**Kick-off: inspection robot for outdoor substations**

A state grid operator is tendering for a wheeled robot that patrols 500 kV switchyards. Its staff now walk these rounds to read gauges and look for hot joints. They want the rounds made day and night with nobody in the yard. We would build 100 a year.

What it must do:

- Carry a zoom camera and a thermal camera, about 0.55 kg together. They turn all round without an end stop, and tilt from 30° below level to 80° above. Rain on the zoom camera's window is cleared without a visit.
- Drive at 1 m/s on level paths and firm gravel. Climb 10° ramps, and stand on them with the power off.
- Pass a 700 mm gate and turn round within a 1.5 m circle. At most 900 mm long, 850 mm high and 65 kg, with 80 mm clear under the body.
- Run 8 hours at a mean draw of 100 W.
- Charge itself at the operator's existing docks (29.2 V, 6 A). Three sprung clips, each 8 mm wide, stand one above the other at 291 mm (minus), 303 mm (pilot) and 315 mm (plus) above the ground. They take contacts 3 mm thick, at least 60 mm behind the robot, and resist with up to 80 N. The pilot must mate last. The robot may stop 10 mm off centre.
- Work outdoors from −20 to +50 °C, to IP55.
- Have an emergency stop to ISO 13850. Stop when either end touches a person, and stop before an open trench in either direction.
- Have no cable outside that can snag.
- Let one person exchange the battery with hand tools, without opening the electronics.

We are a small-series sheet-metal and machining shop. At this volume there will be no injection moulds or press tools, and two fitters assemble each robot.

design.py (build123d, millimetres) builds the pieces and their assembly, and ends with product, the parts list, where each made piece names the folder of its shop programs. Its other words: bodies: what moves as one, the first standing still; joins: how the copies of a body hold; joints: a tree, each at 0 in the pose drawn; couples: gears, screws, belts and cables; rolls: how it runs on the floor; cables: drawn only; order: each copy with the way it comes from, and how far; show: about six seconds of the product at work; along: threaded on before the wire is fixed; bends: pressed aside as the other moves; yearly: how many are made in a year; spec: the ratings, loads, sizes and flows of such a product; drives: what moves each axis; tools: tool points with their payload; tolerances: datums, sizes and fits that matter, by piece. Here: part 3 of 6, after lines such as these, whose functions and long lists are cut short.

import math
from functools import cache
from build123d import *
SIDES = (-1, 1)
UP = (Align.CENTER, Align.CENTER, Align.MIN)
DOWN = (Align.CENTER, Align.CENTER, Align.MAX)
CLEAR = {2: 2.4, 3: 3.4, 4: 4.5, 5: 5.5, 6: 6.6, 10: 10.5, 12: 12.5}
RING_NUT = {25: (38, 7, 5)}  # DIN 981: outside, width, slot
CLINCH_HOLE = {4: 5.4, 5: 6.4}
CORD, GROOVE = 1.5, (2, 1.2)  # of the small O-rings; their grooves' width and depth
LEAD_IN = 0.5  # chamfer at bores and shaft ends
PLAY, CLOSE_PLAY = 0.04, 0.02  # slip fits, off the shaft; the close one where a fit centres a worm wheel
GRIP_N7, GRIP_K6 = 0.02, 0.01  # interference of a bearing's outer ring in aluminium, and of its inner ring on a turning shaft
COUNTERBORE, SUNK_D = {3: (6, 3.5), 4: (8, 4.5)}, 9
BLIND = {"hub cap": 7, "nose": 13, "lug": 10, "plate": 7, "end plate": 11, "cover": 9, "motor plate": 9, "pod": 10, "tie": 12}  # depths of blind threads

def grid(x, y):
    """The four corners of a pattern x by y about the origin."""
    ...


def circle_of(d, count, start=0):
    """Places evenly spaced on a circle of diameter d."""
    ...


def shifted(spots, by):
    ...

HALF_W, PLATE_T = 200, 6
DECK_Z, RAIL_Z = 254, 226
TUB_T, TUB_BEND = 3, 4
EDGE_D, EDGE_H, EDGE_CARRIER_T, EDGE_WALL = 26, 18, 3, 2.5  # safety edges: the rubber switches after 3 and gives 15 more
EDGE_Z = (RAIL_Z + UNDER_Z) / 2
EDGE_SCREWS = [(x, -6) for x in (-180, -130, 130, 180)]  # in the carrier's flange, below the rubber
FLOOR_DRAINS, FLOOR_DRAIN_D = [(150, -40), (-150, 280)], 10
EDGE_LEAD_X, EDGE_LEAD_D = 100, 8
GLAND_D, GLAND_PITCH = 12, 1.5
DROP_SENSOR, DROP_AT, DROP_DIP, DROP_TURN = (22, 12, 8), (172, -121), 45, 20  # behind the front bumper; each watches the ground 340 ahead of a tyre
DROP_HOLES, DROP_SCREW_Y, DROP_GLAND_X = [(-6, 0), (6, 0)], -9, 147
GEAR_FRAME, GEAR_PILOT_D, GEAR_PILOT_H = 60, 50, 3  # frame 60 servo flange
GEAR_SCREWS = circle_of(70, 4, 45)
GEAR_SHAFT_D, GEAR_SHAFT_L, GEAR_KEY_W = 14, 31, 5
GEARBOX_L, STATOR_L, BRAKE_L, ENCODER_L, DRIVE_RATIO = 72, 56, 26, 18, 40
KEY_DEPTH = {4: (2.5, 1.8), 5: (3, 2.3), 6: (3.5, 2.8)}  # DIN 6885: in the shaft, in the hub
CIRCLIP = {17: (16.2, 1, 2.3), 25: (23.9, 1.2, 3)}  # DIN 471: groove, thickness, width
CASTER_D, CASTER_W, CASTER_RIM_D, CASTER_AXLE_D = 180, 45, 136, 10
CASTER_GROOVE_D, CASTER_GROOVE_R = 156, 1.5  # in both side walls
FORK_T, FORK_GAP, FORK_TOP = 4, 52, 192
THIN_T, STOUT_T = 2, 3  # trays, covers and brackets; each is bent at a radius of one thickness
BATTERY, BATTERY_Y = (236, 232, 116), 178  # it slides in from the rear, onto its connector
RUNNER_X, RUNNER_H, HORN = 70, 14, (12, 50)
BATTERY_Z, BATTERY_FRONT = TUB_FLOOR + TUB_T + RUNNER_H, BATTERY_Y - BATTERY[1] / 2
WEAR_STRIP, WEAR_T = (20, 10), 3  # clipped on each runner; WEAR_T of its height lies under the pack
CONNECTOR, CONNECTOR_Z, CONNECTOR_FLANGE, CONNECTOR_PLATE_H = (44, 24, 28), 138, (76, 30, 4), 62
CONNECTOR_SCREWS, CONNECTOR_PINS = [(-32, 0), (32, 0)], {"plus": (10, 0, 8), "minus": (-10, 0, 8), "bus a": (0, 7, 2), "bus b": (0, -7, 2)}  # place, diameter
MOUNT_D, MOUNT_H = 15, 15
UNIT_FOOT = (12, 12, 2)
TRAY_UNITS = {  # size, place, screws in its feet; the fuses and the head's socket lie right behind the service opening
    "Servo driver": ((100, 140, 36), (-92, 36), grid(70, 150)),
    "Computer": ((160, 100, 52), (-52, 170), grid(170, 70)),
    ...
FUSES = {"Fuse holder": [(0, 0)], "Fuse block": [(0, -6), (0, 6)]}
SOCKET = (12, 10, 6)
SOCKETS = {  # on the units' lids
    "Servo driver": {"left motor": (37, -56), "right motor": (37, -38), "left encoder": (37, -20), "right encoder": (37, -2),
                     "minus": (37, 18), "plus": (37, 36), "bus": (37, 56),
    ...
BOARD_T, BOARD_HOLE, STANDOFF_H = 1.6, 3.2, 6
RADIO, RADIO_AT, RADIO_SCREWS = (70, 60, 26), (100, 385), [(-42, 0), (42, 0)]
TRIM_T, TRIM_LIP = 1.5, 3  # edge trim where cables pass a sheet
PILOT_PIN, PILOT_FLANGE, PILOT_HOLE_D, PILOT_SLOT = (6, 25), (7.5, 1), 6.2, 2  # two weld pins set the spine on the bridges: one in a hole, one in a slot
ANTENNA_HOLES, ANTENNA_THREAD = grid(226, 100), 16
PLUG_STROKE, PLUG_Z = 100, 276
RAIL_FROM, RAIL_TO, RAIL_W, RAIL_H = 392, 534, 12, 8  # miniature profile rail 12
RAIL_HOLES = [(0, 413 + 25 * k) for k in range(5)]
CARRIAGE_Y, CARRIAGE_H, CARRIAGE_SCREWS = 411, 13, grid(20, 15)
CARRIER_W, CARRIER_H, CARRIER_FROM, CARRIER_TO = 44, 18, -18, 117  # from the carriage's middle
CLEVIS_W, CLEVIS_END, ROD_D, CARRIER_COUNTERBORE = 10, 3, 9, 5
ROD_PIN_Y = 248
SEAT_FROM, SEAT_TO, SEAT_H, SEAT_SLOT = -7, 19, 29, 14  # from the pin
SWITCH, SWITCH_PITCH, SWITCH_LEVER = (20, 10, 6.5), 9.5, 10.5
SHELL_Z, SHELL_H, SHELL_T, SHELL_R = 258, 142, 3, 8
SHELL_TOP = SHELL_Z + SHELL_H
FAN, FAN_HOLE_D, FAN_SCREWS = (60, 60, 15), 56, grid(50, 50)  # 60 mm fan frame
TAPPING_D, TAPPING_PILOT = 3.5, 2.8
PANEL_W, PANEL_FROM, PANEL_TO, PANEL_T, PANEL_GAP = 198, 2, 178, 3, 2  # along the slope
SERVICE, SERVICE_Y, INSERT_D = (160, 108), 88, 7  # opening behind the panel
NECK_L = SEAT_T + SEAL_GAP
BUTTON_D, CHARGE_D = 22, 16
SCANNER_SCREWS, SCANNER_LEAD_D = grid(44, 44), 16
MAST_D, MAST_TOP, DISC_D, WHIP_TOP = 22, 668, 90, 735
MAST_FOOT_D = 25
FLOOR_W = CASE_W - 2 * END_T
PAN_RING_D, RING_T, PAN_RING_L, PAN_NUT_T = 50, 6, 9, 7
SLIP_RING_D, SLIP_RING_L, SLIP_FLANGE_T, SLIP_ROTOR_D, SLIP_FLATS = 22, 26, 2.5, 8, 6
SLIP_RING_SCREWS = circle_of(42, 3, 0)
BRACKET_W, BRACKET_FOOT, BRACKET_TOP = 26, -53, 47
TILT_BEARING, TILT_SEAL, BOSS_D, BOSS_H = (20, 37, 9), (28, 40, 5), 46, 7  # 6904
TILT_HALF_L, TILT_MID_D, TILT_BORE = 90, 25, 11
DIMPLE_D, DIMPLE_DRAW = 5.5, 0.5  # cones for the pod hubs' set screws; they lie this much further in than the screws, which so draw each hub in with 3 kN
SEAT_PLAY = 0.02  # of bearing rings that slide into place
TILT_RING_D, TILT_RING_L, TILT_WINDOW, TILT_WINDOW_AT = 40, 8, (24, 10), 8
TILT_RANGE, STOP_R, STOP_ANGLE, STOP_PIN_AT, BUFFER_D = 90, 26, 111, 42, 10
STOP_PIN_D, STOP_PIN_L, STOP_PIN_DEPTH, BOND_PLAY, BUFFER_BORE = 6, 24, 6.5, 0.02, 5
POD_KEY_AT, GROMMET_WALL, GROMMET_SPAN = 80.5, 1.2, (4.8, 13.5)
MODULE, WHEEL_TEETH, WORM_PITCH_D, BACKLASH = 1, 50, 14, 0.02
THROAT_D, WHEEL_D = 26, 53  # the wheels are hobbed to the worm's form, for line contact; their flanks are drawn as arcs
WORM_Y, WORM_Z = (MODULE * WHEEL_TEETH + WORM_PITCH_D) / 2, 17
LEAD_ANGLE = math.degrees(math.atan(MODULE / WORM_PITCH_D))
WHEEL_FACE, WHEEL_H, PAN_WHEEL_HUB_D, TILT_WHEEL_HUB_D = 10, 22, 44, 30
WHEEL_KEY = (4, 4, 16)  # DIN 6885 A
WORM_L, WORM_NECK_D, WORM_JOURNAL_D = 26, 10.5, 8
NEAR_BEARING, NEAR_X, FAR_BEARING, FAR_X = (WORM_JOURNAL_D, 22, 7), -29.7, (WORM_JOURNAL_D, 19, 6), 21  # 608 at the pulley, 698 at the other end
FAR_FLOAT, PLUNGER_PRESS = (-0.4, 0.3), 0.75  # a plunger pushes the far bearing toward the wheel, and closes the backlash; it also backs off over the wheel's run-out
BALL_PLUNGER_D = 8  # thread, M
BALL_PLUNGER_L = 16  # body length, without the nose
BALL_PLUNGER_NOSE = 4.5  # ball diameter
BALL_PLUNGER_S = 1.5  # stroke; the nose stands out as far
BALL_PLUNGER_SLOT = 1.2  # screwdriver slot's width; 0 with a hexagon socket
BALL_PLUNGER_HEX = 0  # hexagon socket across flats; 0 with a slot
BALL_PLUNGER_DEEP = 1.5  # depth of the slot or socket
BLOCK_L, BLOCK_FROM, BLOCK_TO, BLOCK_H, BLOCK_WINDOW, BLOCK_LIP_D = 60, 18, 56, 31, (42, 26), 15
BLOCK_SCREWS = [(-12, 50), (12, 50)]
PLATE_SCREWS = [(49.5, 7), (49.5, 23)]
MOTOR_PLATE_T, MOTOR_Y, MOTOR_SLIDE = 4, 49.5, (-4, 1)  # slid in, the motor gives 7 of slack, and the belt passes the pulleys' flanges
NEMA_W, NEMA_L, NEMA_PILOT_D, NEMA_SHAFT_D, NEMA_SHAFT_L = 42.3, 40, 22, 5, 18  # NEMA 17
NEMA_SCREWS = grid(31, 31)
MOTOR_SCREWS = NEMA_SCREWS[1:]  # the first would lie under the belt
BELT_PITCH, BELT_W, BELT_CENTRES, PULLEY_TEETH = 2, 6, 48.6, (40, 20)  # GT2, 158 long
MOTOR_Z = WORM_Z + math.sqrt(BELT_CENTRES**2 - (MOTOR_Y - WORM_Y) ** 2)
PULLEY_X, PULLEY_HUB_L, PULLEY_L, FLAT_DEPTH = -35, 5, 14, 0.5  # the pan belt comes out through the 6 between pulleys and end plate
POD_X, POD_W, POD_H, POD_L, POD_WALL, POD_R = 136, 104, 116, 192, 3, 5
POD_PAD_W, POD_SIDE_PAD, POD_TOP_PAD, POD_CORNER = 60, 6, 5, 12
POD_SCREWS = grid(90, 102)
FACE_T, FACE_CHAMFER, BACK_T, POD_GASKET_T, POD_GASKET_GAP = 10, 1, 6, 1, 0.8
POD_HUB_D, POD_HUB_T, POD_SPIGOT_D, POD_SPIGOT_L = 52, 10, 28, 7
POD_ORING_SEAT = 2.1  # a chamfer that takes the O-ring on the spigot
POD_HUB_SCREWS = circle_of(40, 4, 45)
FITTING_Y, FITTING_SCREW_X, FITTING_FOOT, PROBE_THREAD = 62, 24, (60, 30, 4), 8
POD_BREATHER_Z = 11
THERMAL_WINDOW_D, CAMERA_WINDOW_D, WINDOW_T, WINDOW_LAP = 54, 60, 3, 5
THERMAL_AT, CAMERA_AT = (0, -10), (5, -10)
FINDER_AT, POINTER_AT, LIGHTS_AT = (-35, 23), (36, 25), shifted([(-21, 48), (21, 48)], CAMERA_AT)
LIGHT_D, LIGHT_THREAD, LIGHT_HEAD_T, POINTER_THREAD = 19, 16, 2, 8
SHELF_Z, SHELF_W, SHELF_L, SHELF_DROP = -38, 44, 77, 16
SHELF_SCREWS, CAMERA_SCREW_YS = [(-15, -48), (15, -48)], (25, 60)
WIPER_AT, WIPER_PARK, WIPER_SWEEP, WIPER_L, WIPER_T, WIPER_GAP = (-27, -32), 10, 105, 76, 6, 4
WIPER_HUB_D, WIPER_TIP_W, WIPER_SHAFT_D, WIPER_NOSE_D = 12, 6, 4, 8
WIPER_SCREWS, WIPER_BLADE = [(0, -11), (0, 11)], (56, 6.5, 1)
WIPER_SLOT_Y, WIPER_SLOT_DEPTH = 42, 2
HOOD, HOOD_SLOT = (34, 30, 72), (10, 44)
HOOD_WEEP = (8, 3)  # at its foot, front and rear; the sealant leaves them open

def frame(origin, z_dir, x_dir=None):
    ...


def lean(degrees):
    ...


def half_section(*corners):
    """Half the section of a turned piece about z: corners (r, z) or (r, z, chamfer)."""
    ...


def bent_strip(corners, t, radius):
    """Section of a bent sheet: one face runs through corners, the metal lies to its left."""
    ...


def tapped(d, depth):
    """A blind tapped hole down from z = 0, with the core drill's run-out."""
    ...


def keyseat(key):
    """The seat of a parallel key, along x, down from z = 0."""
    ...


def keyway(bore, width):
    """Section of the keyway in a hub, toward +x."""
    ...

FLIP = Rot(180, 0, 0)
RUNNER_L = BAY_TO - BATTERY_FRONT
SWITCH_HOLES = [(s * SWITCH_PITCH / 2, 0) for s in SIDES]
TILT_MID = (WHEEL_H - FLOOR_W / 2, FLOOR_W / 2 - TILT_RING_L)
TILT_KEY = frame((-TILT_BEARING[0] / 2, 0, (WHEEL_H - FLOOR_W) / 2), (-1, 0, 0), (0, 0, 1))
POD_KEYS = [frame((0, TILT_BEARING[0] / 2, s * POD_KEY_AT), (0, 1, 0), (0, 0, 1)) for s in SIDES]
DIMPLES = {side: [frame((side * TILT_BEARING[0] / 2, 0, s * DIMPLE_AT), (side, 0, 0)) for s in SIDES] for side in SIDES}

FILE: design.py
def make_tilt_shaft():
    """z runs along the shaft, y points up. At each end two cone-point screws draw hub, inner ring and wheel or encoder ring against the middle."""
    r, bore, mid = (TILT_BEARING[0] - SEAT_PLAY) / 2, TILT_BORE / 2, TILT_MID_D / 2
    with BuildPart() as shaft:
        revolve(half_section(
            (bore, -TILT_HALF_L, 1), (r, -TILT_HALF_L, 0.7), (r, TILT_MID[0]), (mid, TILT_MID[0], 0.3),
            (mid, TILT_MID[1], 0.3), (r, TILT_MID[1]), (r, TILT_HALF_L, 0.7), (bore, TILT_HALF_L, 1)), Axis.Z)
        with Locations(*DIMPLES[-1], *DIMPLES[1]):
            Cone(0, DIMPLE_D / 2, DIMPLE_D / 2, align=DOWN, mode=Mode.SUBTRACT)
        with Locations(TILT_KEY, *POD_KEYS):
            add(keyseat(WHEEL_KEY), mode=Mode.SUBTRACT)
        with Locations(frame((0, 0, STOP_PIN_AT), (0, 1, 0))):
            Cylinder(STOP_PIN_D / 2, mid, align=UP, mode=Mode.SUBTRACT)
        with BuildSketch(Plane.XZ):  # the camera leads enter from below
            with Locations((0, TILT_WINDOW_AT)):
                SlotOverall(*TILT_WINDOW, 90)
        extrude(amount=mid, mode=Mode.SUBTRACT)
    return shaft.part


# ======== Worm drives
@cache
def wheel_rim():
    """The throated rim of a worm wheel: 20 degree involutes that wrap the worm, right hand, a tooth on +x at mid-face."""
    pitch, pressure = MODULE * WHEEL_TEETH / 2, math.radians(20)
    base, root, tip, hob = pitch * math.cos(pressure), pitch - 1.25 * MODULE, pitch + MODULE, pitch + THROAT_D / 2

    def flank_point(way, r):
        roll = math.acos(base / r)
        half = (math.pi * MODULE + BACKLASH) / (4 * pitch) - math.tan(pressure) + pressure + math.tan(roll) - roll
        return r * math.cos(half), way * r * math.sin(half)

    with BuildPart() as gap:
        with BuildSketch():
            with BuildLine():
                low, high = (ThreePointArc(*[flank_point(s, r) for r in (root, pitch, tip + 0.3)]) for s in SIDES)
                Line(low @ 0, high @ 0)
                Line(low @ 1, high @ 1)
            make_face()
        revolve(axis=Axis((hob, 0, 0), (0, 1, 0)))
    with BuildPart() as rim:
        Cylinder(WHEEL_D / 2, WHEEL_FACE)
        Torus(hob, hob - tip, mode=Mode.SUBTRACT)
        with PolarLocations(0, WHEEL_TEETH, 180 / WHEEL_TEETH):
            add(gap.part, rotation=(-LEAD_ANGLE, 0, 0), mode=Mode.SUBTRACT)
    return rim.part


def worm_wheel(bore, hub_d):
    with BuildPart() as wheel:
        with Locations((0, 0, WHEEL_H - WHEEL_FACE / 2)):
            add(wheel_rim())
        Cylinder(hub_d / 2, WHEEL_H - WHEEL_FACE, align=UP)
        revolve(half_section((0, 0), (bore / 2 + LEAD_IN, 0), (bore / 2, LEAD_IN), (bore / 2, WHEEL_H - LEAD_IN), (bore / 2 + LEAD_IN, WHEEL_H), (0, WHEEL_H)),
                Axis.Z, mode=Mode.SUBTRACT)
        extrude(keyway(bore, WHEEL_KEY[0]), amount=WHEEL_H, mode=Mode.SUBTRACT)
    return wheel.part


WORM_LEAD, WORM_TIP_R, WORM_ROOT_R = math.pi * MODULE, WORM_PITCH_D / 2 + MODULE, WORM_PITCH_D / 2 - 1.25 * MODULE
WORM_ROOT_W = WORM_LEAD / 2 + BACKLASH - 2.5 * MODULE * lean(20)
WORM_JOURNALS = [(PULLEY_X - PULLEY_L, NEAR_X + NEAR_BEARING[2]), (FAR_X, FAR_X + FAR_BEARING[2])]  # from, to
WORM_FLAT = (PULLEY_X - PULLEY_HUB_L / 2, 6)  # place, length


def worm_blank(journal_d=WORM_JOURNAL_D):
    r, neck, ((start, near), (far, end)) = journal_d / 2, WORM_NECK_D / 2, WORM_JOURNALS
    with BuildPart() as blank:
        revolve(half_section(
            (0, start), (r, start, LEAD_IN), (r, near), (neck, near), (neck, -WORM_L / 2), (WORM_TIP_R, -WORM_L / 2, 1),
            (WORM_TIP_R, WORM_L / 2, 1), (neck, WORM_L / 2), (neck, far), (r, far), (r, end, LEAD_IN), (0, end)), Axis.Z)
    return blank.part


@cache
def make_worm():
    """Single start, right hand; on +x a groove lies at z = 0."""
    out = WORM_TIP_R + 0.3
    mouth = WORM_ROOT_W / 2 + (out - WORM_ROOT_R) * lean(20)
    section = half_section((WORM_ROOT_R, -WORM_ROOT_W / 2), (out, -mouth), (out, mouth), (WORM_ROOT_R, WORM_ROOT_W / 2))
    with BuildPart() as turn:
        with BuildLine() as path:
            Helix(WORM_LEAD, WORM_LEAD, WORM_PITCH_D / 2)
        sweep(section, path.line, is_frenet=True)
    with BuildPart() as worm:
        add(worm_blank(), rotation=(0, 0, 45))
        for k in range(-5, 5):
            with Locations((0, 0, k * WORM_LEAD)):
                add(turn.part, mode=Mode.SUBTRACT)
        with Locations((-WORM_JOURNAL_D / 2, 0, WORM_FLAT[0])):  # for the pulley's set screw
            Box(2 * FLAT_DEPTH, WORM_JOURNAL_D, WORM_FLAT[1], mode=Mode.SUBTRACT)
    return worm.part


BLOCK_END = frame((-BLOCK_L / 2, 0, 0), (1, 0, 0), (0, 1, 0))
BLOCK_COUNTERBORE = 7
FAR_SEAT_D, FAR_SEAT_YS, FAR_SEAT_DEPTH = FAR_BEARING[1] + PLAY, [WORM_Y + way for way in FAR_FLOAT], BLOCK_L / 2 + FAR_X + FAR_BEARING[2]
BLOCK_BACK = frame((FAR_X + FAR_BEARING[2] / 2, BLOCK_TO, WORM_Z), (0, 1, 0))


def make_worm_block():
    bore = (NEAR_BEARING[1] - GRIP_N7) / 2
    with BuildPart() as block:
        with BuildSketch():
            with Locations((0, (BLOCK_FROM + BLOCK_TO) / 2)):
                Rectangle(BLOCK_L, BLOCK_TO - BLOCK_FROM)
            with Locations((0, BLOCK_FROM)):
                RectangleRounded(BLOCK_WINDOW[0], 2 * BLOCK_WINDOW[1], 5.5, mode=Mode.SUBTRACT)
        extrude(amount=BLOCK_H)
        with Locations((0, 0, BLOCK_H)), Locations(*BLOCK_SCREWS):
            CounterBoreHole(CLEAR[4] / 2, COUNTERBORE[4][0] / 2, BLOCK_COUNTERBORE)
        with Locations(BLOCK_END):
            with Locations((WORM_Y, WORM_Z)):
                Cylinder(BLOCK_LIP_D / 2, BLOCK_L, align=UP, mode=Mode.SUBTRACT)
                Cylinder(bore, BLOCK_L / 2, align=UP, mode=Mode.SUBTRACT)
                Cone(bore + LEAD_IN, bore, LEAD_IN, align=UP, mode=Mode.SUBTRACT)
            with Locations(*[(y, WORM_Z) for y in FAR_SEAT_YS]):  # two bores make an oval seat
                Cylinder(FAR_SEAT_D / 2, FAR_SEAT_DEPTH, align=UP, mode=Mode.SUBTRACT)
            with Locations(*[Pos(*p) * FLIP for p in PLATE_SCREWS]):
                add(tapped(4, BLIND["motor plate"]), mode=Mode.SUBTRACT)
        with Locations(BLOCK_BACK):
            Hole(BALL_PLUNGER_D / 2, BLOCK_TO - WORM_Y)
    return block.part


def make_motor_plate():
    """It closes the worm's bore; the motor slides in its slots to tighten the belt."""
    half, low, slot = NEMA_W / 2 + 0.5, 1, MOTOR_SLIDE[1] - MOTOR_SLIDE[0]
    outline = [(BLOCK_FROM, low), (BLOCK_TO + 2, low), (BLOCK_TO + 2, BLOCK_H - 2), (MOTOR_Y + half, MOTOR_Z - half),
               (MOTOR_Y + half, MOTOR_Z + half + 1), (MOTOR_Y - half, MOTOR_Z + half + 1), (MOTOR_Y - half, MOTOR_Z - half), (BLOCK_FROM, BLOCK_H)]
    with BuildPart() as plate:
        with BuildSketch() as flat:
            Polygon(*outline, align=None)
            fillet(flat.vertices(), 3)
            with Locations((WORM_Y, WORM_Z)):
                Circle(BLOCK_LIP_D / 2, mode=Mode.SUBTRACT)
            with Locations(*PLATE_SCREWS):
                Circle(CLEAR[4] / 2, mode=Mode.SUBTRACT)
            with Locations((MOTOR_Y, MOTOR_Z + sum(MOTOR_SLIDE) / 2)):
                SlotCenterToCenter(slot, NEMA_PILOT_D + 0.5, 90, mode=Mode.SUBTRACT)
                with Locations(*MOTOR_SCREWS):
                    SlotCenterToCenter(slot, CLEAR[3], 90, mode=Mode.SUBTRACT)
        extrude(amount=MOTOR_PLATE_T)
    return plate.part


# ======== Pods
def pod_section():
    """The extruded section: a pad on the -x wall for the hub, one on the roof, and corners for the end screws."""
    with BuildSketch() as room:
        Rectangle(POD_W - 2 * POD_WALL, POD_H - 2 * POD_WALL)
        with Locations(*grid(POD_W, POD_H)):
            Rectangle(2 * POD_CORNER, 2 * POD_CORNER, mode=Mode.SUBTRACT)
        with Locations((-POD_W / 2, 0)):
            Rectangle(2 * POD_SIDE_PAD, POD_PAD_W, mode=Mode.SUBTRACT)
        with Locations((0, POD_H / 2)):
            Rectangle(POD_PAD_W, 2 * POD_TOP_PAD, mode=Mode.SUBTRACT)
        fillet(room.vertices(), 0.9)
    with BuildSketch() as section:
        RectangleRounded(POD_W, POD_H, POD_R)
        add(room.sketch, mode=Mode.SUBTRACT)
    return section.sketch


POD_ENDS = [frame((0, s * POD_L / 2, 0), (0, s, 0), (1, 0, 0)) for s in SIDES]
POD_INNER = frame((-POD_W / 2, 0, 0), (-1, 0, 0), (0, 0, 1))
POD_BREATHER = frame((POD_W / 2, 0, POD_BREATHER_Z), (1, 0, 0))
POD_ROOF = Pos(0, FITTING_Y, POD_H / 2)
FITTING_SCREWS = [(s * FITTING_SCREW_X, 0) for s in SIDES]


def make_pod_body():
    with BuildPart() as pod:
        extrude(Plane.XZ * pod_section(), amount=POD_L / 2, both=True)
        with Locations(*POD_ENDS), Locations(*POD_SCREWS):
            add(tapped(3, BLIND["pod"]), mode=Mode.SUBTRACT)
        with Locations(POD_INNER):
            CounterSinkHole(POD_SPIGOT_D / 2, POD_SPIGOT_D / 2 + POD_ORING_SEAT, POD_SIDE_PAD + 1, 90)
            with Locations(*POD_HUB_SCREWS):
                Hole(4 / 2, POD_SIDE_PAD + 1)
        with Locations(POD_BREATHER):
            Hole(CLEAR[GLAND_D] / 2, POD_WALL + 1)
        with Locations(POD_ROOF):
            Hole(PROBE_THREAD / 2, POD_TOP_PAD + 1)
            with Locations(*FITTING_SCREWS):
                Hole(3 / 2, POD_TOP_PAD + 1)
    return pod.part


POD_HUB_L = POD_X - POD_W / 2 - FLOOR_W / 2 - TILT_BEARING[2]
POD_HUB_TAPS = [frame((0, s * POD_HUB_D / 2, POD_HUB_T / 2), (0, s, 0)) for s in SIDES]


def make_pod_hub():
    """Its nose passes through the seal, and bears on the bearing's inner ring. Its set screws are reached from outside, between pod and housing."""
    bore, spigot, nose = TILT_BEARING[0] / 2, (POD_SPIGOT_D - PLAY) / 2, TILT_SEAL[0] / 2
    with BuildPart() as hub:
        revolve(half_section((bore, -POD_SPIGOT_L, LEAD_IN), (spigot, -POD_SPIGOT_L, LEAD_IN), (spigot, 0), (POD_HUB_D / 2, 0, LEAD_IN),
                             (POD_HUB_D / 2, POD_HUB_T, LEAD_IN), (nose, POD_HUB_T), (nose, POD_HUB_L, 1), (bore, POD_HUB_L, LEAD_IN)), Axis.Z)
        extrude(keyway(TILT_BEARING[0], WHEEL_KEY[0]), amount=POD_HUB_L, both=True, mode=Mode.SUBTRACT)
        with Locations((0, 0, POD_HUB_T)), Locations(*POD_HUB_SCREWS):
            CounterBoreHole(CLEAR[4] / 2, COUNTERBORE[4][0] / 2, COUNTERBORE[4][1])
        with Locations(*POD_HUB_TAPS):
            Hole(5 / 2, POD_HUB_D / 2)
    return hub.part


def pod_plate(t, window=None):
    with BuildPart() as plate:
        with BuildSketch():
            RectangleRounded(POD_W, POD_H, POD_R)
            with Locations(*POD_SCREWS):
                Circle(CLEAR[3] / 2, mode=Mode.SUBTRACT)
            if window:
                add(window, mode=Mode.SUBTRACT)
        extrude(amount=t)
    return plate.part


def make_pod_back():
    return pod_plate(BACK_T)


def make_pod_gasket():
    with BuildSketch() as room:
        Rectangle(POD_W - 2 * POD_WALL, POD_H - 2 * POD_WALL)
        with Locations(*grid(POD_W, POD_H)):
            RectangleRounded(2 * POD_CORNER, 2 * POD_CORNER, 2, mode=Mode.SUBTRACT)
    return pod_plate(POD_GASKET_T, room.sketch)


WINDOW_PLAY = 1  # room for the elastic bond round a window


def pod_face(window_at, window_d, lights):
    """What both faces share: a flush window, sunk lights, and the threads for the camera's bracket."""
    with BuildPart() as face:
        add(pod_plate(FACE_T))
        chamfer(face.faces().sort_by(Axis.Z)[-1].outer_wire().edges(), FACE_CHAMFER)
        with Locations((0, 0, FACE_T)):
            with Locations(*POD_SCREWS):
                CounterBoreHole(CLEAR[3] / 2, COUNTERBORE[3][0] / 2, COUNTERBORE[3][1])
            with Locations(window_at):
                CounterBoreHole(window_d / 2 - WINDOW_LAP, window_d / 2 + WINDOW_PLAY / 2, WINDOW_T)
            with Locations(*lights):
                CounterBoreHole(LIGHT_THREAD / 2, (LIGHT_D + WINDOW_PLAY) / 2, LIGHT_HEAD_T)
        with Locations(*[Pos(*p) * FLIP for p in shifted(SHELF_SCREWS, (window_at[0], 0))]):
            add(tapped(3, BLIND["plate"]), mode=Mode.SUBTRACT)
    return face.part


def make_thermal_face():
    with BuildPart() as face:
        add(pod_face(THERMAL_AT, THERMAL_WINDOW_D, [FINDER_AT]))
        with Locations(POINTER_AT):
            Hole(POINTER_THREAD / 2)
    return face.part


def make_camera_face():
    with BuildPart() as face:
        add(pod_face(CAMERA_AT, CAMERA_WINDOW_D, LIGHTS_AT))
        with Locations(WIPER_AT):
            Hole(WIPER_NOSE_D / 2)
        with Locations(*[Pos(*p) * FLIP for p in shifted(WIPER_SCREWS, WIPER_AT)]):
            add(tapped(3, BLIND["plate"]), mode=Mode.SUBTRACT)
    return face.part


def make_camera_bracket():
    """The origin lies on the face's back, level with the tilt axis."""
    section = bent_strip([(SHELF_L, SHELF_Z), (0, SHELF_Z), (0, SHELF_Z - SHELF_DROP)], THIN_T, THIN_T)
    with BuildPart() as bracket:
        extrude(Plane.YZ * section, amount=SHELF_W / 2, both=True)
        with Locations(*[(0, y, SHELF_Z) for y in CAMERA_SCREW_YS]):
            Hole(CLEAR[3] / 2, THIN_T + 1)
        with Locations(Plane.XZ), Locations(*SHELF_SCREWS):
            Hole(CLEAR[3] / 2, THIN_T + 1)
    return bracket.part


def make_wiper_arm():
    """It points along y; z = 0 faces the window."""
    with BuildPart() as arm:
        with BuildSketch():
            with BuildLine():
                hub = CenterArc((0, 0), WIPER_HUB_D / 2, 180, 180)
                tip = CenterArc((0, WIPER_L - WIPER_TIP_W / 2), WIPER_TIP_W / 2, 0, 180)
                Line(hub @ 1, tip @ 0)
                Line(tip @ 1, hub @ 0)
            make_face()
            Circle(WIPER_SHAFT_D / 2, mode=Mode.SUBTRACT)
        extrude(amount=WIPER_T)
        with BuildSketch():
            with Locations((0, WIPER_SLOT_Y)):
                SlotCenterToCenter(WIPER_BLADE[0], WIPER_BLADE[2], 90)
        extrude(amount=WIPER_SLOT_DEPTH, mode=Mode.SUBTRACT)
        with Locations(frame((0, 0, WIPER_T / 2), (0, -1, 0))):
            Cylinder(3 / 2, WIPER_HUB_D, align=UP, mode=Mode.SUBTRACT)
    return arm.part


def make_wiper_blade():
    with BuildPart() as blade:
        Box(*WIPER_BLADE, align=(Align.CENTER, Align.MAX, Align.CENTER))
    return blade.part


def fitting_foot():
    with BuildSketch() as foot:
        RectangleRounded(*FITTING_FOOT[:2], 4)
        with Locations(*FITTING_SCREWS):
            Circle(CLEAR[3] / 2, mode=Mode.SUBTRACT)
    return foot.sketch


def make_probe_hood():
    wide, long, high = HOOD
    with BuildPart() as hood:
        with BuildSketch():
            RectangleRounded(wide, long, 6)
        extrude(amount=high)
        fillet(hood.edges().group_by(Axis.Z)[-1], 3)
        extrude(fitting_foot(), amount=FITTING_FOOT[2])
        with BuildSketch():
            RectangleRounded(wide - 2 * THIN_T, long - 2 * THIN_T, 4)
        extrude(amount=high - 2 * THIN_T, mode=Mode.SUBTRACT)
        with BuildSketch(Plane.XZ):
            with Locations((0, high - 5 - HOOD_SLOT[1] / 2)):
                RectangleRounded(*HOOD_SLOT, 3)
            Rectangle(*HOOD_WEEP, align=(Align.CENTER, Align.MIN))
        extrude(amount=long, both=True, mode=Mode.SUBTRACT)
    return hood.part


# ======== Standard parts
def hexagon(across_flats, turn=0):
    with BuildSketch() as flat:
        RegularPolygon(across_flats / 2, 6, major_radius=False, rotation=turn)
    return flat.sketch


def socket_screw(head, d, length, key, top):
    """A screw from its head's half section; the key's socket reaches down from top."""
    with BuildPart() as screw:
        revolve(half_section((0, -length), (d / 2, -length, 0.1 * d), *head), Axis.Z)
        extrude(Pos(0, 0, top) * hexagon(key), amount=-0.35 * d, mode=Mode.SUBTRACT)
    return screw.part


@cache
def cap_screw(d, length):  # ISO 4762
    head, key = {2: (3.8, 1.5), 3: (5.5, 2.5), 4: (7, 3), 5: (8.5, 4), 6: (10, 5)}[d]
    return socket_screw([(d / 2, 0), (head / 2, 0), (head / 2, d, 0.08 * d), (0, d)], d, length, key, d)


@cache
def button_screw(d, length):  # ISO 7380
    head, key, high = {3: (5.7, 2), 4: (7.6, 2.5), 5: (9.5, 3), 6: (10.5, 4)}[d] + (0.55 * d,)
    return socket_screw([(d / 2, 0), (head / 2, 0), (head / 2, 0.15 * high), (0.42 * head, 0.55 * high), (0.26 * head, high), (0, high)], d, length, key, high)


@cache
def sunk_screw(d, length):  # ISO 10642
    return socket_screw([(d / 2, -0.62 * d), (1.12 * d, 0), (0, 0)], d, length, 0.625 * d, 0)


@cache
def set_screw(d, length):  # ISO 4026
    return socket_screw([(d / 2, 0), (0, 0)], d, length, d / 2, 0)


@cache
def cone_screw(d, length):  # ISO 4027
    with BuildPart() as screw:
        revolve(half_section((0, -length), (d / 8, -length), (d / 2, 3 * d / 8 - length), (d / 2, 0), (0, 0)), Axis.Z)
        extrude(hexagon(d / 2), amount=-0.4 * d, mode=Mode.SUBTRACT)
    return screw.part


@cache
def tapping_screw(length):
    r = TAPPING_D / 2
    with BuildPart() as screw:
        revolve(half_section((0, -length), (0.35, -length), (r, 2.8 - length), (r, 0), (3.3, 0), (3.3, 1.7), (2.25, 2.9), (0, 2.9)), Axis.Z)
        with Locations((0, 0, 2.9)):
            Box(3.6, 0.8, 3, mode=Mode.SUBTRACT)
            Box(0.8, 3.6, 3, mode=Mode.SUBTRACT)
    return screw.part


@cache
def hex_bolt(d, length):  # ISO 4017
    flats, high = {3: (5.5, 2), 10: (16, 6.4)}[d]
    with BuildPart() as bolt:
        extrude(hexagon(flats), amount=high)
        Cylinder(d / 2, length, align=DOWN)
    return bolt.part

@cache
def nut(d, across_flats, high, insert=0):
    with BuildPart() as body:
        extrude(hexagon(across_flats), amount=high)
        if insert:
            Cylinder(0.46 * across_flats, high + insert, align=UP)
        Hole(d / 2)
    return body.part


@cache
def ring_nut(d):
    outer, wide, slot = RING_NUT[d]
    with BuildPart() as body:
        revolve(half_section((d / 2, 0), (outer / 2, 0, 1.5), (outer / 2, wide), (d / 2, wide)), Axis.Z)
        with PolarLocations(outer / 2, 4):
            Box(4, slot, wide, align=UP, mode=Mode.SUBTRACT)
    return body.part


def wave_washer(outer, bore, high, t, waves):
    """At its working height."""
    wave = (high - t) / 2
    rims = [Edge.make_spline([(x, y, wave + wave * math.cos(waves * math.atan2(y, x))) for x, y in circle_of(d, 12 * waves)], periodic=True) for d in (bore, outer)]
    with BuildPart() as washer:
        extrude(Face.make_surface_from_curves(*rims), amount=t, dir=(0, 0, 1))
    return washer.part


def make_ball_plunger_body():
    r = BALL_PLUNGER_NOSE / 2
    lip = 0.12 * r
    mouth = math.sqrt(r * r - max(0, r - BALL_PLUNGER_S - lip) ** 2) + 0.02
    with BuildPart() as body:
        with Locations((0, 0, -BALL_PLUNGER_L / 2)):
            Cylinder(BALL_PLUNGER_D / 2, BALL_PLUNGER_L)
        chamfer(body.edges().filter_by(GeomType.CIRCLE), 0.08 * BALL_PLUNGER_D)
        with Locations((0, 0, -lip / 2)):
            Cylinder(mouth, lip, mode=Mode.SUBTRACT)  # rolled in, keeps the ball
        with Locations((0, 0, -lip - 0.3 * BALL_PLUNGER_L)):
            Cylinder(r + 0.05, 0.6 * BALL_PLUNGER_L, mode=Mode.SUBTRACT)  # room for the spring
        if BALL_PLUNGER_SLOT:
            with Locations((0, 0, BALL_PLUNGER_DEEP / 2 - BALL_PLUNGER_L)):
                Box(2 * BALL_PLUNGER_D, BALL_PLUNGER_SLOT, BALL_PLUNGER_DEEP, mode=Mode.SUBTRACT)
        else:
            with BuildSketch(Plane.XY.offset(-BALL_PLUNGER_L)):
                RegularPolygon(BALL_PLUNGER_HEX / 2, 6, major_radius=False)
            extrude(amount=BALL_PLUNGER_DEEP, mode=Mode.SUBTRACT)
    return body.part


def make_ball_plunger_ball():
    with BuildPart() as ball:
        with Locations((0, 0, BALL_PLUNGER_S - BALL_PLUNGER_NOSE / 2)):
            Sphere(BALL_PLUNGER_NOSE / 2)
    return ball.part


def lead_grommet():
    """It lines the tilt shaft's window."""
    with BuildPart() as grommet:
        with BuildSketch(Plane.XZ.offset(GROMMET_SPAN[0])), Locations((0, TILT_WINDOW_AT)):
            SlotOverall(TILT_WINDOW[0] + 0.4, TILT_WINDOW[1] + 0.4, 90)
            SlotOverall(TILT_WINDOW[0] + 0.4 - 2 * GROMMET_WALL, TILT_WINDOW[1] + 0.4 - 2 * GROMMET_WALL, 90, mode=Mode.SUBTRACT)
        extrude(amount=GROMMET_SPAN[1] - GROMMET_SPAN[0])
    return grommet.part


def drain_valve():
    """It snaps into the tub's floor from below; its lips are drawn open."""
    r = FLOOR_DRAIN_D / 2
    with BuildPart() as valve:
        revolve(half_section((1, -5), (2.5, -5), (3.5, -2), (r + 3, -2, 1), (r + 3, 0), (r, 0), (r, TUB_T), (r + 0.7, TUB_T), (r - 0.5, TUB_T + 1), (3, TUB_T + 1)), Axis.Z)
    return valve.part


@cache
def tube(outer, bore, length):
    with BuildPart() as body:
        Cylinder(outer / 2, length, align=UP)
        if bore:
            Hole(bore / 2)
    return body.part


@cache
def clinch_nut(d):
    with BuildPart() as body:
        Cylinder({4: 7.9, 5: 8.7}[d] / 2, 2, align=UP)
        Cylinder(CLINCH_HOLE[d] / 2, 0.9, align=DOWN)
        Hole(d / 2)
    return body.part


@cache
def standoff():
    with BuildPart() as body:
        extrude(hexagon(5.5), amount=STANDOFF_H)
        Cylinder(3 / 2, 6, align=DOWN)
        with Locations((0, 0, STANDOFF_H)):
            Hole(3 / 2, 5)
    return body.part


@cache
def dowel(d, length):  # ISO 2338
    with BuildPart() as pin:
        Cylinder(d / 2, length, align=UP)
        chamfer(pin.edges().filter_by(GeomType.CIRCLE), 0.1 * d)
    return pin.part


def pilot_pin():
    """Its flange is welded to z = 0."""
    with BuildPart() as pin:
        Cylinder(PILOT_PIN[0] / 2, PILOT_PIN[1], align=UP)
        chamfer(pin.edges().sort_by(Axis.Z)[-1], 1)
        Cylinder(PILOT_FLANGE[0] / 2, PILOT_FLANGE[1], align=UP)
    return pin.part


@cache
def parallel_key(key):
    """It lies on the floor of its seat, whose mouth is z = 0."""
    with BuildPart() as body:
        with BuildSketch(Plane.XY.offset(-KEY_DEPTH[key[0]][0])):
            SlotOverall(key[2], key[0])
        extrude(amount=key[1])
    return body.part


@cache
def circlip(d):
    groove, t, wide = CIRCLIP[d]
    with BuildPart() as ring:
        with BuildSketch():
            with Locations((0, 0.2 * wide)):
                Circle(groove / 2 + 0.8 * wide)
            with Locations(*[(s * 1.35 * wide, -groove / 2 - 0.25 * wide) for s in SIDES]):
                Circle(0.68 * wide)
                Circle(0.3 * wide, mode=Mode.SUBTRACT)
            Circle(groove / 2, mode=Mode.SUBTRACT)
            Rectangle(1.4 * wide, groove, align=(Align.CENTER, Align.MAX), mode=Mode.SUBTRACT)
        extrude(amount=t)
    return ring.part


@cache
def inner_ring(size):
    bore, outer, wide = size
    land = (bore + 0.32 * (outer - bore)) / 2
    with BuildPart() as ring:
        revolve(half_section((bore / 2, 0, 0.3), (land, 0), (land, wide), (bore / 2, wide, 0.3)), Axis.Z)
    return ring.part


@cache
def outer_ring(size):
    """With the balls and both seals, which lie below the faces."""
    bore, outer, wide = size
    start, land = (bore + 0.32 * (outer - bore)) / 2 + 0.05, (bore + 0.7 * (outer - bore)) / 2
    with BuildPart() as ring:
        revolve(half_section((start, 0.3), (land, 0.3), (land, 0), (outer / 2, 0, 0.3), (outer / 2, wide, 0.3), (land, wide), (land, wide - 0.3), (start, wide - 0.3)), Axis.Z)
    return ring.part


@cache
def lip_seal(size):
    """The air side lies on z = 0."""
    r, room, wide = size[0] / 2, (size[1] - size[0]) / 2, size[2]
    shape = [(0.93, 0), (1, 0.1), (1, 0.9), (0.93, 1), (0.75, 1), (0.72, 0.28), (0.3, 0.28), (0.36, 0.9), (0.23, 0.95), (0, 0.72), (0.18, 0.28), (0.2, 0)]
    with BuildPart() as seal:
        revolve(half_section(*[(r + a * room, b * wide) for a, b in shape]), Axis.Z)
    return seal.part


def o_ring(bore, cord=CORD):
    with BuildPart() as ring:
        Torus((bore + cord) / 2, cord / 2)
    return ring.part


def edge_trim(opening, t):
    """A strip of U section round an opening in a sheet that lies on z = 0."""
    with BuildPart() as trim:
        extrude(Pos(0, 0, -TRIM_T) * offset(opening, TRIM_LIP, mode=Mode.PRIVATE), amount=t + 2 * TRIM_T)
        extrude(offset(opening, 2 * TRIM_LIP, mode=Mode.PRIVATE) - opening, amount=t, mode=Mode.SUBTRACT)
        extrude(offset(opening, -TRIM_T, mode=Mode.PRIVATE), amount=t + TRIM_T, both=True, mode=Mode.SUBTRACT)
    return trim.part


@cache
def cable_gland():
    with BuildPart() as gland:
        extrude(hexagon(15), amount=3.5)
        revolve(half_section((0, -8), (GLAND_D / 2, -8), (GLAND_D / 2, 5.5), (8.3, 5.5), (8.3, 17), (6, 22), (0, 22)), Axis.Z)
        Hole(3)
    return gland.part


@cache
def breather():
    with BuildPart() as plug:
        revolve(half_section((0, -6), (GLAND_D / 2, -6), (GLAND_D / 2, 0), (8.5, 0), (8.5, 5, 1.5), (0, 5)), Axis.Z)
    return plug.part


# ======== Bought units of the running gear
GEAR_FACE = -PLATE_T
STATOR_Z = GEAR_FACE - GEARBOX_L
BRAKE_Z = STATOR_Z - STATOR_L
ENCODER_Z = BRAKE_Z - BRAKE_L
DRIVE_PLUGS = {"motor": (0, GEAR_FRAME / 2 + 8, BRAKE_Z + 14), "encoder": (0, GEAR_FRAME / 2 + 8, ENCODER_Z - ENCODER_L / 2)}


def servo_section(top, length, room, plug=None):
    """A length of the square servo frame, hollow but for a wall at its rear."""
    with BuildPart() as body:
        with Locations((0, 0, top)):
            Box(GEAR_FRAME, GEAR_FRAME, length, align=DOWN)
            chamfer(body.edges().filter_by(Axis.Z), 3)
            if room:
                Cylinder(room / 2, length - 3, align=DOWN, mode=Mode.SUBTRACT)
                Cylinder(5.05, length + (-1 if top == ENCODER_Z else 1), align=DOWN, mode=Mode.SUBTRACT)
        if plug:
            with Locations(frame(plug, (0, 1, 0))):
                Cylinder(7, 9, align=DOWN)
    return body.part


def gearbox_case():
    with BuildPart() as case:
        add([servo_section(GEAR_FACE, 12, 0), servo_section(STATOR_Z + 16, 16, 0)])
        with Locations((0, 0, STATOR_Z)):
            Cylinder(GEAR_FRAME / 2 - 0.5, GEARBOX_L, align=UP)
            Cylinder(GEAR_PILOT_D / 2, GEARBOX_L + GEAR_PILOT_H, align=UP)
            Cylinder(23, GEARBOX_L - 10, align=UP, mode=Mode.SUBTRACT)
        Hole(GEAR_SHAFT_D / 2 + 0.05)
        with Locations((0, 0, GEAR_FACE)), Locations(*GEAR_SCREWS):
            Hole(5 / 2, 12)
    return case.part


def gearbox_output():
    with BuildPart() as output:
        with Locations((0, 0, GEAR_FACE - 10.1)):
            Cylinder(22.5, 26, align=DOWN)  # planet carrier
            Cylinder((GEAR_SHAFT_D - 0.02) / 2, GEAR_SHAFT_L + 10.1, align=UP)
        with Locations(frame((GEAR_SHAFT_D / 2, 0, GEAR_FACE + GEAR_SHAFT_L - 13), (1, 0, 0), (0, 0, 1))):
            add(parallel_key((GEAR_KEY_W, GEAR_KEY_W, 22)))
    return output.part


def drive_rotor():
    sun = GEAR_FACE - 36.5
    with BuildPart() as rotor:
        revolve(half_section(
            (0, sun), (6, sun), (6, sun - 16), (14, sun - 16), (14, STATOR_Z + 2), (7, STATOR_Z + 2), (7, STATOR_Z - 5), (15.5, STATOR_Z - 5),
            (15.5, BRAKE_Z + 3.1), (5, BRAKE_Z + 3.1), (5, BRAKE_Z - 0.1), (20, BRAKE_Z - 0.1), (20, BRAKE_Z - 4), (5, BRAKE_Z - 4),
            (5, ENCODER_Z - 6), (15, ENCODER_Z - 6), (15, ENCODER_Z - 7), (0, ENCODER_Z - 7)), Axis.Z)
    return rotor.part


def caster_centre():
    half, rim = CASTER_W / 2, CASTER_RIM_D / 2
    side = [(7.55, FORK_GAP / 2 - 1), (22, FORK_GAP / 2 - 1), (24, half - 7), (rim - 8, half - 7), (rim - 5, half), (rim, half)]
    with BuildPart() as centre:
        revolve(half_section(*side, *[(r, -z) for r, z in side[::-1]]), Axis.Z)
    return centre.part


def caster_tyre():
    with BuildPart() as tyre:
        with BuildSketch(Plane.XZ) as section:
            with Locations((CASTER_RIM_D / 2, 0)):
                Rectangle((CASTER_D - CASTER_RIM_D) / 2, CASTER_W, align=(Align.MIN, Align.CENTER))
            fillet(section.vertices().group_by(Axis.X)[-1], 9)
            with Locations(*[(CASTER_GROOVE_D / 2, s * CASTER_W / 2) for s in SIDES]):
                Circle(CASTER_GROOVE_R, mode=Mode.SUBTRACT)
        revolve(axis=Axis.Z)
    return tyre.part


def edge_carrier():
    with BuildPart() as carrier:
        with BuildSketch():
            with Locations((0, RAIL_Z - EDGE_Z)):
                Rectangle(2 * HALF_W, DECK_Z - RAIL_Z, align=(Align.CENTER, Align.MIN))
            with Locations(*EDGE_SCREWS):
                Circle(CLEAR[4] / 2, mode=Mode.SUBTRACT)
        extrude(amount=EDGE_CARRIER_T)
        with Locations((EDGE_LEAD_X, 0)):  # the lead's bush
            Cylinder(EDGE_LEAD_D / 2 - 0.3, PLATE_T + 1, align=DOWN)
    return carrier.part


def safety_edge():
    """The hollow rubber profile, with closed ends."""
    with BuildPart() as edge:
        with Locations((0, DECK_Z - EDGE_Z - EDGE_H / 2, EDGE_CARRIER_T)):
            Box(2 * HALF_W, EDGE_H, EDGE_D - EDGE_CARRIER_T, align=UP)
            fillet(edge.edges().group_by(Axis.Z)[-1], 5)
            Box(2 * HALF_W - 4 * EDGE_WALL, EDGE_H - 2 * EDGE_WALL, EDGE_D - EDGE_CARRIER_T - EDGE_WALL - 1, align=UP, mode=Mode.SUBTRACT)
    return edge.part


def barrel(head_d, head_h, thread, length):
    """A threaded barrel under a round head: sensors and small lights."""
    with BuildPart() as body:
        revolve(half_section((0, -length), (thread / 2, -length), (thread / 2, 0), (head_d / 2, 0), (head_d / 2, head_h, 0.4), (0, head_h)), Axis.Z)
    return body.part


def blocked(size, holes, d, deep, at=(0, 0)):
    """A block on z = 0, with tapped holes in its underside."""
    with BuildPart() as body:
        with Locations(at):
            Box(*size, align=UP)
        fillet(body.edges().filter_by(Axis.Z), 2)
        with Locations(*holes):
            Hole(d / 2, deep)
    return body.part


# ======== Bought electrics
PIN_L = 12  # of the connector's pins; the live sockets lie in the pack


def battery():
    with BuildPart() as pack:
        Box(*BATTERY, align=UP)
        chamfer(pack.edges(), 3)
        for x, y, d in CONNECTOR_PINS.values():
            with Locations(frame((x, -BATTERY[1] / 2, CONNECTOR_Z - BATTERY_Z + y), (0, -1, 0))):
                Hole(d / 2, PIN_L + 2)
        with Locations((0, BATTERY[1] / 2, BATTERY[2] / 2)):  # grip
            Box(100, 36, 24, mode=Mode.SUBTRACT)
            with Locations((0, -13, 18)):
                Box(100, 10, 12, mode=Mode.SUBTRACT)
    return pack.part


def battery_connector():
    face = HORN[0] - 0.5
    with BuildPart() as connector:
        Box(*CONNECTOR_FLANGE, align=UP)
        with Locations((0, 0, face)):
            Box(*CONNECTOR, align=DOWN)
            for x, y, d in CONNECTOR_PINS.values():
                with Locations((x, y)):
                    Cylinder(d / 2, PIN_L, align=UP)
        with Locations(*CONNECTOR_SCREWS):
            Hole(CLEAR[4] / 2)
    return connector.part


def wear_strip():
    """The origin lies on its upper face, at the horn."""
    with BuildPart() as strip:
        Box(WEAR_STRIP[0], RUNNER_L, WEAR_STRIP[1], align=(Align.CENTER, Align.MIN, Align.MAX))
        chamfer(strip.edges().filter_by(Axis.X).group_by(Axis.Y)[-1].sort_by(Axis.Z)[-1], 2)
        with Locations((0, 0, -WEAR_T)):
            Box(PLATE_T, RUNNER_L, WEAR_STRIP[1], align=(Align.CENTER, Align.MIN, Align.MAX), mode=Mode.SUBTRACT)
    return strip.part


def slab(size):
    with BuildPart() as body:
        Box(*size, align=UP)
    return body.part


def drop_sensor():
    with BuildPart() as sensor:
        add(blocked(DROP_SENSOR, DROP_HOLES, 3, 5))
        with Locations((0, 0, DROP_SENSOR[2])), GridLocations(8, 0, 2, 1):  # sender and receiver
            Hole(3, 0.5)
    return sensor.part


def tray_unit(name, ribs=0):
    size, _, screws = TRAY_UNITS[name]
    with BuildPart() as unit:
        Box(*size, align=UP)
        fillet(unit.edges().filter_by(Axis.Z), 2)
        with Locations(*screws):
            Box(*UNIT_FOOT, align=UP)
            Hole(CLEAR[4] / 2, UNIT_FOOT[2])
        with Locations((0, 0, size[2])):
            with Locations(*SOCKETS[name].values()):
                Box(*SOCKET, align=UP)
            for at in FUSES.get(name, ()):
                with Locations(at):
                    Box(19, 5, 8, align=UP)
            if ribs:  # cooling ribs behind the sockets
                with Locations((-14, 0) if size[0] < size[1] else (0, 11)), GridLocations(9, 0, ribs, 1):
                    Box(5, size[1] - 32, 8, align=DOWN, mode=Mode.SUBTRACT)
    return unit.part


def radio():
    with BuildPart() as unit:
        Box(*RADIO, align=UP)
        Box(RADIO[0] + 26, 20, 2, align=UP)
        with Locations(*RADIO_SCREWS):
            Hole(CLEAR[4] / 2)
        with Locations((0, 0, RADIO[2])), Locations(*SOCKETS["Radio"].values()):
            Box(*SOCKET, align=UP)
    return unit.part


def rubber_mount():
    with BuildPart() as mount:
        Cylinder(MOUNT_D / 2, MOUNT_H, align=UP)
        Cylinder(4 / 2, 10, align=DOWN)
        with Locations((0, 0, MOUNT_H)):
            Hole(4 / 2, 7)
    return mount.part


def profile_rail():
    with BuildPart() as rail:
        with Locations((0, (RAIL_FROM + RAIL_TO) / 2)):
            Box(RAIL_W, RAIL_TO - RAIL_FROM, RAIL_H, align=UP)
            with Locations(*[(s * RAIL_W / 2, 0, 5.5) for s in SIDES]):  # ball tracks
                Box(2, RAIL_TO - RAIL_FROM, 2, mode=Mode.SUBTRACT)
        with Locations((0, 0, RAIL_H)), Locations(*RAIL_HOLES):
            CounterBoreHole(3.5 / 2, 3, 4.5)
    return rail.part


def rail_carriage():
    with BuildPart() as carriage:
        with Locations((0, 0, 3)):
            Box(27, 34.7, CARRIAGE_H - 3, align=UP)
        Box(RAIL_W + 0.06, 40, RAIL_H + 0.03, align=UP, mode=Mode.SUBTRACT)
        with Locations(*[(s * (RAIL_W / 2 - 0.3), 0, 5.5) for s in SIDES]):
            Box(1.2, 34.7, 1.94)
        with Locations((0, 0, CARRIAGE_H)), Locations(*CARRIAGE_SCREWS):
            Hole(3 / 2, 3.5)
    return carriage.part


PUSH_ROD = frame((0, ROD_PIN_Y, PLUG_Z), (0, 1, 0), (1, 0, 0))  # z along the rod, y down
ROD_L = CARRIAGE_Y - ROD_PIN_Y
ROD_CASE = (SEAT_TO + 2, ROD_L + CARRIER_FROM - 3)


def push_rod_case():
    with BuildPart() as case:
        with Locations((0, 0, ROD_CASE[0])):
            Box(20, 22, ROD_CASE[1] - ROD_CASE[0], align=UP)
            with Locations((0, -19)):
                Box(20, 18, 55, align=UP)  # motor and gears
        with Locations((0, 0, -5)):
            Cylinder((CLEVIS_W - 0.2) / 2, ROD_CASE[0] + 6, align=UP)
        with Locations((0, 0, ROD_CASE[0] + 3)):
            Cylinder(ROD_D / 2 + 0.03, ROD_L, align=UP, mode=Mode.SUBTRACT)
        with Locations(Rot(0, 90, 0)):
            Hole(2.05)
    return case.part


def push_rod():
    with BuildPart() as rod:
        with Locations((0, 0, ROD_L + 5)):
            Cylinder(ROD_D / 2, ROD_L - ROD_CASE[0] + 1, align=DOWN)
        with Locations(Pos(0, 0, ROD_L) * Rot(0, 90, 0)):
            Hole(2.05)
    return rod.part


@cache
def microswitch():
    """It lies on z = 0, with its button toward +y."""
    with BuildPart() as switch:
        with Locations((0, 2.5)):
            Box(*SWITCH, align=UP)
        with Locations((-3, 7.9, SWITCH[2] / 2)):
            Box(2, 0.8, 3)
        add(switch_lever(), mode=Mode.SUBTRACT)
        with Locations(*SWITCH_HOLES):
            Hole(CLEAR[2] / 2)
    return switch.part


@cache
def switch_lever():
    """The leaf over the button, drawn free."""
    with BuildPart() as lever:
        extrude(Pos(0, 0, (SWITCH[2] - 4) / 2) * bent_strip([(7, SWITCH_LEVER), (-8, 8), (-8, 3.5)], 0.3, 0.05), amount=4, dir=(0, 0, 1))
    return lever.part


def fan_frame(speaker=False):
    with BuildPart() as body:
        with BuildSketch():
            RectangleRounded(*FAN[:2], 5)
            with Locations(*FAN_SCREWS):
                Circle(4.3 / 2, mode=Mode.SUBTRACT)
        extrude(amount=-FAN[2])
        if speaker:
            Cone(10, FAN_HOLE_D / 2 - 2, 8, align=DOWN, mode=Mode.SUBTRACT)
        else:
            Hole(FAN_HOLE_D / 2)
            Cylinder(12, FAN[2], align=DOWN)
            with Locations((0, 0, -FAN[2] / 2)), PolarLocations(20, 7):
                Box(18, 13, 1, rotation=(40, 0, 0))
    return body.part


def panel_insert():
    """Its flange is bonded inside the wall, and its barrel stops a panel short of crushing the gasket."""
    with BuildPart() as insert:
        revolve(half_section((2, -SHELL_T - 1.5), (7, -SHELL_T - 1.5), (7, -SHELL_T), (INSERT_D / 2 - 0.1, -SHELL_T), (INSERT_D / 2 - 0.1, PANEL_GAP), (2, PANEL_GAP)), Axis.Z)
    return insert.part


def stop_button():
    with BuildPart() as button:
        revolve(half_section((0, -14), (BUTTON_D / 2, -14), (BUTTON_D / 2, 0), (14.5, 0), (14.5, 10, 1), (8, 10), (8, 16), (20, 18), (20, 26), (12, 31), (0, 32)), Axis.Z)
    return button.part


def main_switch_knob():
    with BuildPart() as knob:
        add(barrel(30, 8, BUTTON_D, 14))
        Box(7, 28, 22, align=UP)
    return knob.part


@cache
def contact_block(wide, high):
    """It screws on the barrel from behind the panel."""
    with BuildPart() as block:
        Box(wide, high, 36, align=DOWN)
        fillet(block.edges().filter_by(Axis.Z), 3)
        Hole(BUTTON_D / 2, 14)
    return block.part


def scanner_base():
    return blocked((60, 60, 48), SCANNER_SCREWS, 3, 7)


def scanner_window():
    with BuildPart() as hood:
        with Locations((0, 0, 48)):
            Cone(27, 23, 36, align=UP)
        fillet(hood.edges().group_by(Axis.Z)[-1], 4)
    return hood.part


ANTENNA_FOOT_Z, ANTENNA_COLLAR = SHELL_TOP - SHELL_T, NECK_L
MAST_Z = ANTENNA_FOOT_Z + ANTENNA_COLLAR


def antenna_socket():
    r = ANTENNA_THREAD / 2
    with BuildPart() as socket:
        revolve(half_section((0, -14), (r, -14), (r, 0), (r + 1.5, 0), (r + 1.5, ANTENNA_COLLAR), (r, ANTENNA_COLLAR), (r, 16), (0, 16)), Axis.Z)
    return socket.part


def antenna_mast():
    r, top = ANTENNA_THREAD / 2, MAST_TOP - MAST_Z
    with BuildPart() as mast:
        revolve(half_section((r, 0), (MAST_FOOT_D / 2, 0), (MAST_FOOT_D / 2, 16, 1), (MAST_D / 2, 16), (MAST_D / 2, top), (0, top), (0, 15), (r, 15)), Axis.Z)
    return mast.part


def antenna_top():
    low, top = MAST_TOP - MAST_Z, WHIP_TOP - MAST_Z
    with BuildPart() as whip:
        revolve(half_section((0, low), (DISC_D / 2, low), (DISC_D / 2, low + 2), (10, low + 5), (8, top, 2), (0, top)), Axis.Z)
    return whip.part


# ======== Bought units of the head
def stepper():
    with BuildPart() as motor:
        Box(NEMA_W, NEMA_W, NEMA_L, align=DOWN)
        chamfer(motor.edges().filter_by(Axis.Z), 4.5)
        Cylinder(NEMA_PILOT_D / 2, 2, align=UP)
        with Locations((0, 0, -8)):
            Cylinder(13, 23, align=DOWN, mode=Mode.SUBTRACT)
        Hole(NEMA_SHAFT_D / 2 + 0.05, NEMA_L - 2)
        with Locations(*NEMA_SCREWS):
            Hole(3 / 2, 4.5)
    return motor.part


def stepper_rotor():
    with BuildPart() as rotor:
        with Locations((0, 0, NEMA_SHAFT_L)):
            Cylinder(NEMA_SHAFT_D / 2, NEMA_SHAFT_L + NEMA_L - 3, align=DOWN)
        with Locations((0, 0, -8.05)):
            Cylinder(12.85, 22.9, align=DOWN)
        with Locations((NEMA_SHAFT_D / 2, 0, NEMA_SHAFT_L)):
            Box(2 * FLAT_DEPTH, NEMA_SHAFT_D, NEMA_SHAFT_L - 3, align=DOWN, mode=Mode.SUBTRACT)
    return rotor.part


def pulley_radius(teeth):
    return teeth * BELT_PITCH / (2 * math.pi) - 0.254


def pulley(teeth, bore, hub_d):
    """The hub's end lies on z = 0, the set screw on +x."""
    r = pulley_radius(teeth)
    with BuildPart() as wheel:
        with BuildSketch(Plane.XY.offset(PULLEY_HUB_L + 1)):
            Circle(r)
            with PolarLocations(r - 0.2, teeth):
                Circle(0.55, mode=Mode.SUBTRACT)
        extrude(amount=BELT_W + 1)
        with Locations((0, 0, PULLEY_HUB_L), (0, 0, PULLEY_L - 1)):
            Cylinder(r + 1.5, 1, align=UP)
        Cylinder(hub_d / 2, PULLEY_HUB_L, align=UP)
        Hole(bore / 2)
        with Locations(frame((0, 0, PULLEY_HUB_L / 2), (1, 0, 0))):
            Cylinder(3 / 2, hub_d, align=UP, mode=Mode.SUBTRACT)
    return wheel.part


def timing_belt():
    """Its back and land round both pulleys, which lie on x; the teeth are not drawn."""
    big, small = (pulley_radius(n) for n in PULLEY_TEETH)
    wrap = math.degrees(math.acos((big - small) / BELT_CENTRES))
    with BuildPart() as belt:
        with BuildSketch():
            for more, mode in ((0.65, Mode.ADD), (0, Mode.SUBTRACT)):
                with BuildLine():
                    a = CenterArc((0, 0), big + more, wrap, 360 - 2 * wrap)
                    b = CenterArc((BELT_CENTRES, 0), small + more, -wrap, 2 * wrap)
                    Line(a @ 1, b @ 0)
                    Line(b @ 1, a @ 0)
                make_face(mode=mode)
        extrude(amount=BELT_W / 2, both=True)
    return belt.part


def slip_ring():
    with BuildPart() as ring:
        Cylinder(SLIP_RING_D / 2, SLIP_RING_L, align=DOWN)
        Cylinder(PAN_RING_D / 2, SLIP_FLANGE_T, align=UP)
        Hole(SLIP_ROTOR_D / 2 + 0.03, SLIP_RING_L - 3)
        with Locations(*SLIP_RING_SCREWS):
            Hole(CLEAR[3] / 2)
    return ring.part


SLIP_RING_Z = WHEEL_H + PAN_RING_L + PAN_NUT_T  # above the housing's floor
SLIP_ROTOR_TOP = BRACKET_TOP + 2 - SLIP_RING_Z


def slip_ring_rotor():
    with BuildPart() as rotor:
        with Locations((0, 0, SLIP_ROTOR_TOP)):
            Cylinder(SLIP_ROTOR_D / 2, SLIP_ROTOR_TOP + SLIP_RING_L - 3.05, align=DOWN)
            with Locations(*[(0, s * (SLIP_FLATS / 2 + 1)) for s in SIDES]):
                Box(SLIP_ROTOR_D, 2, 6, align=DOWN, mode=Mode.SUBTRACT)
    return rotor.part
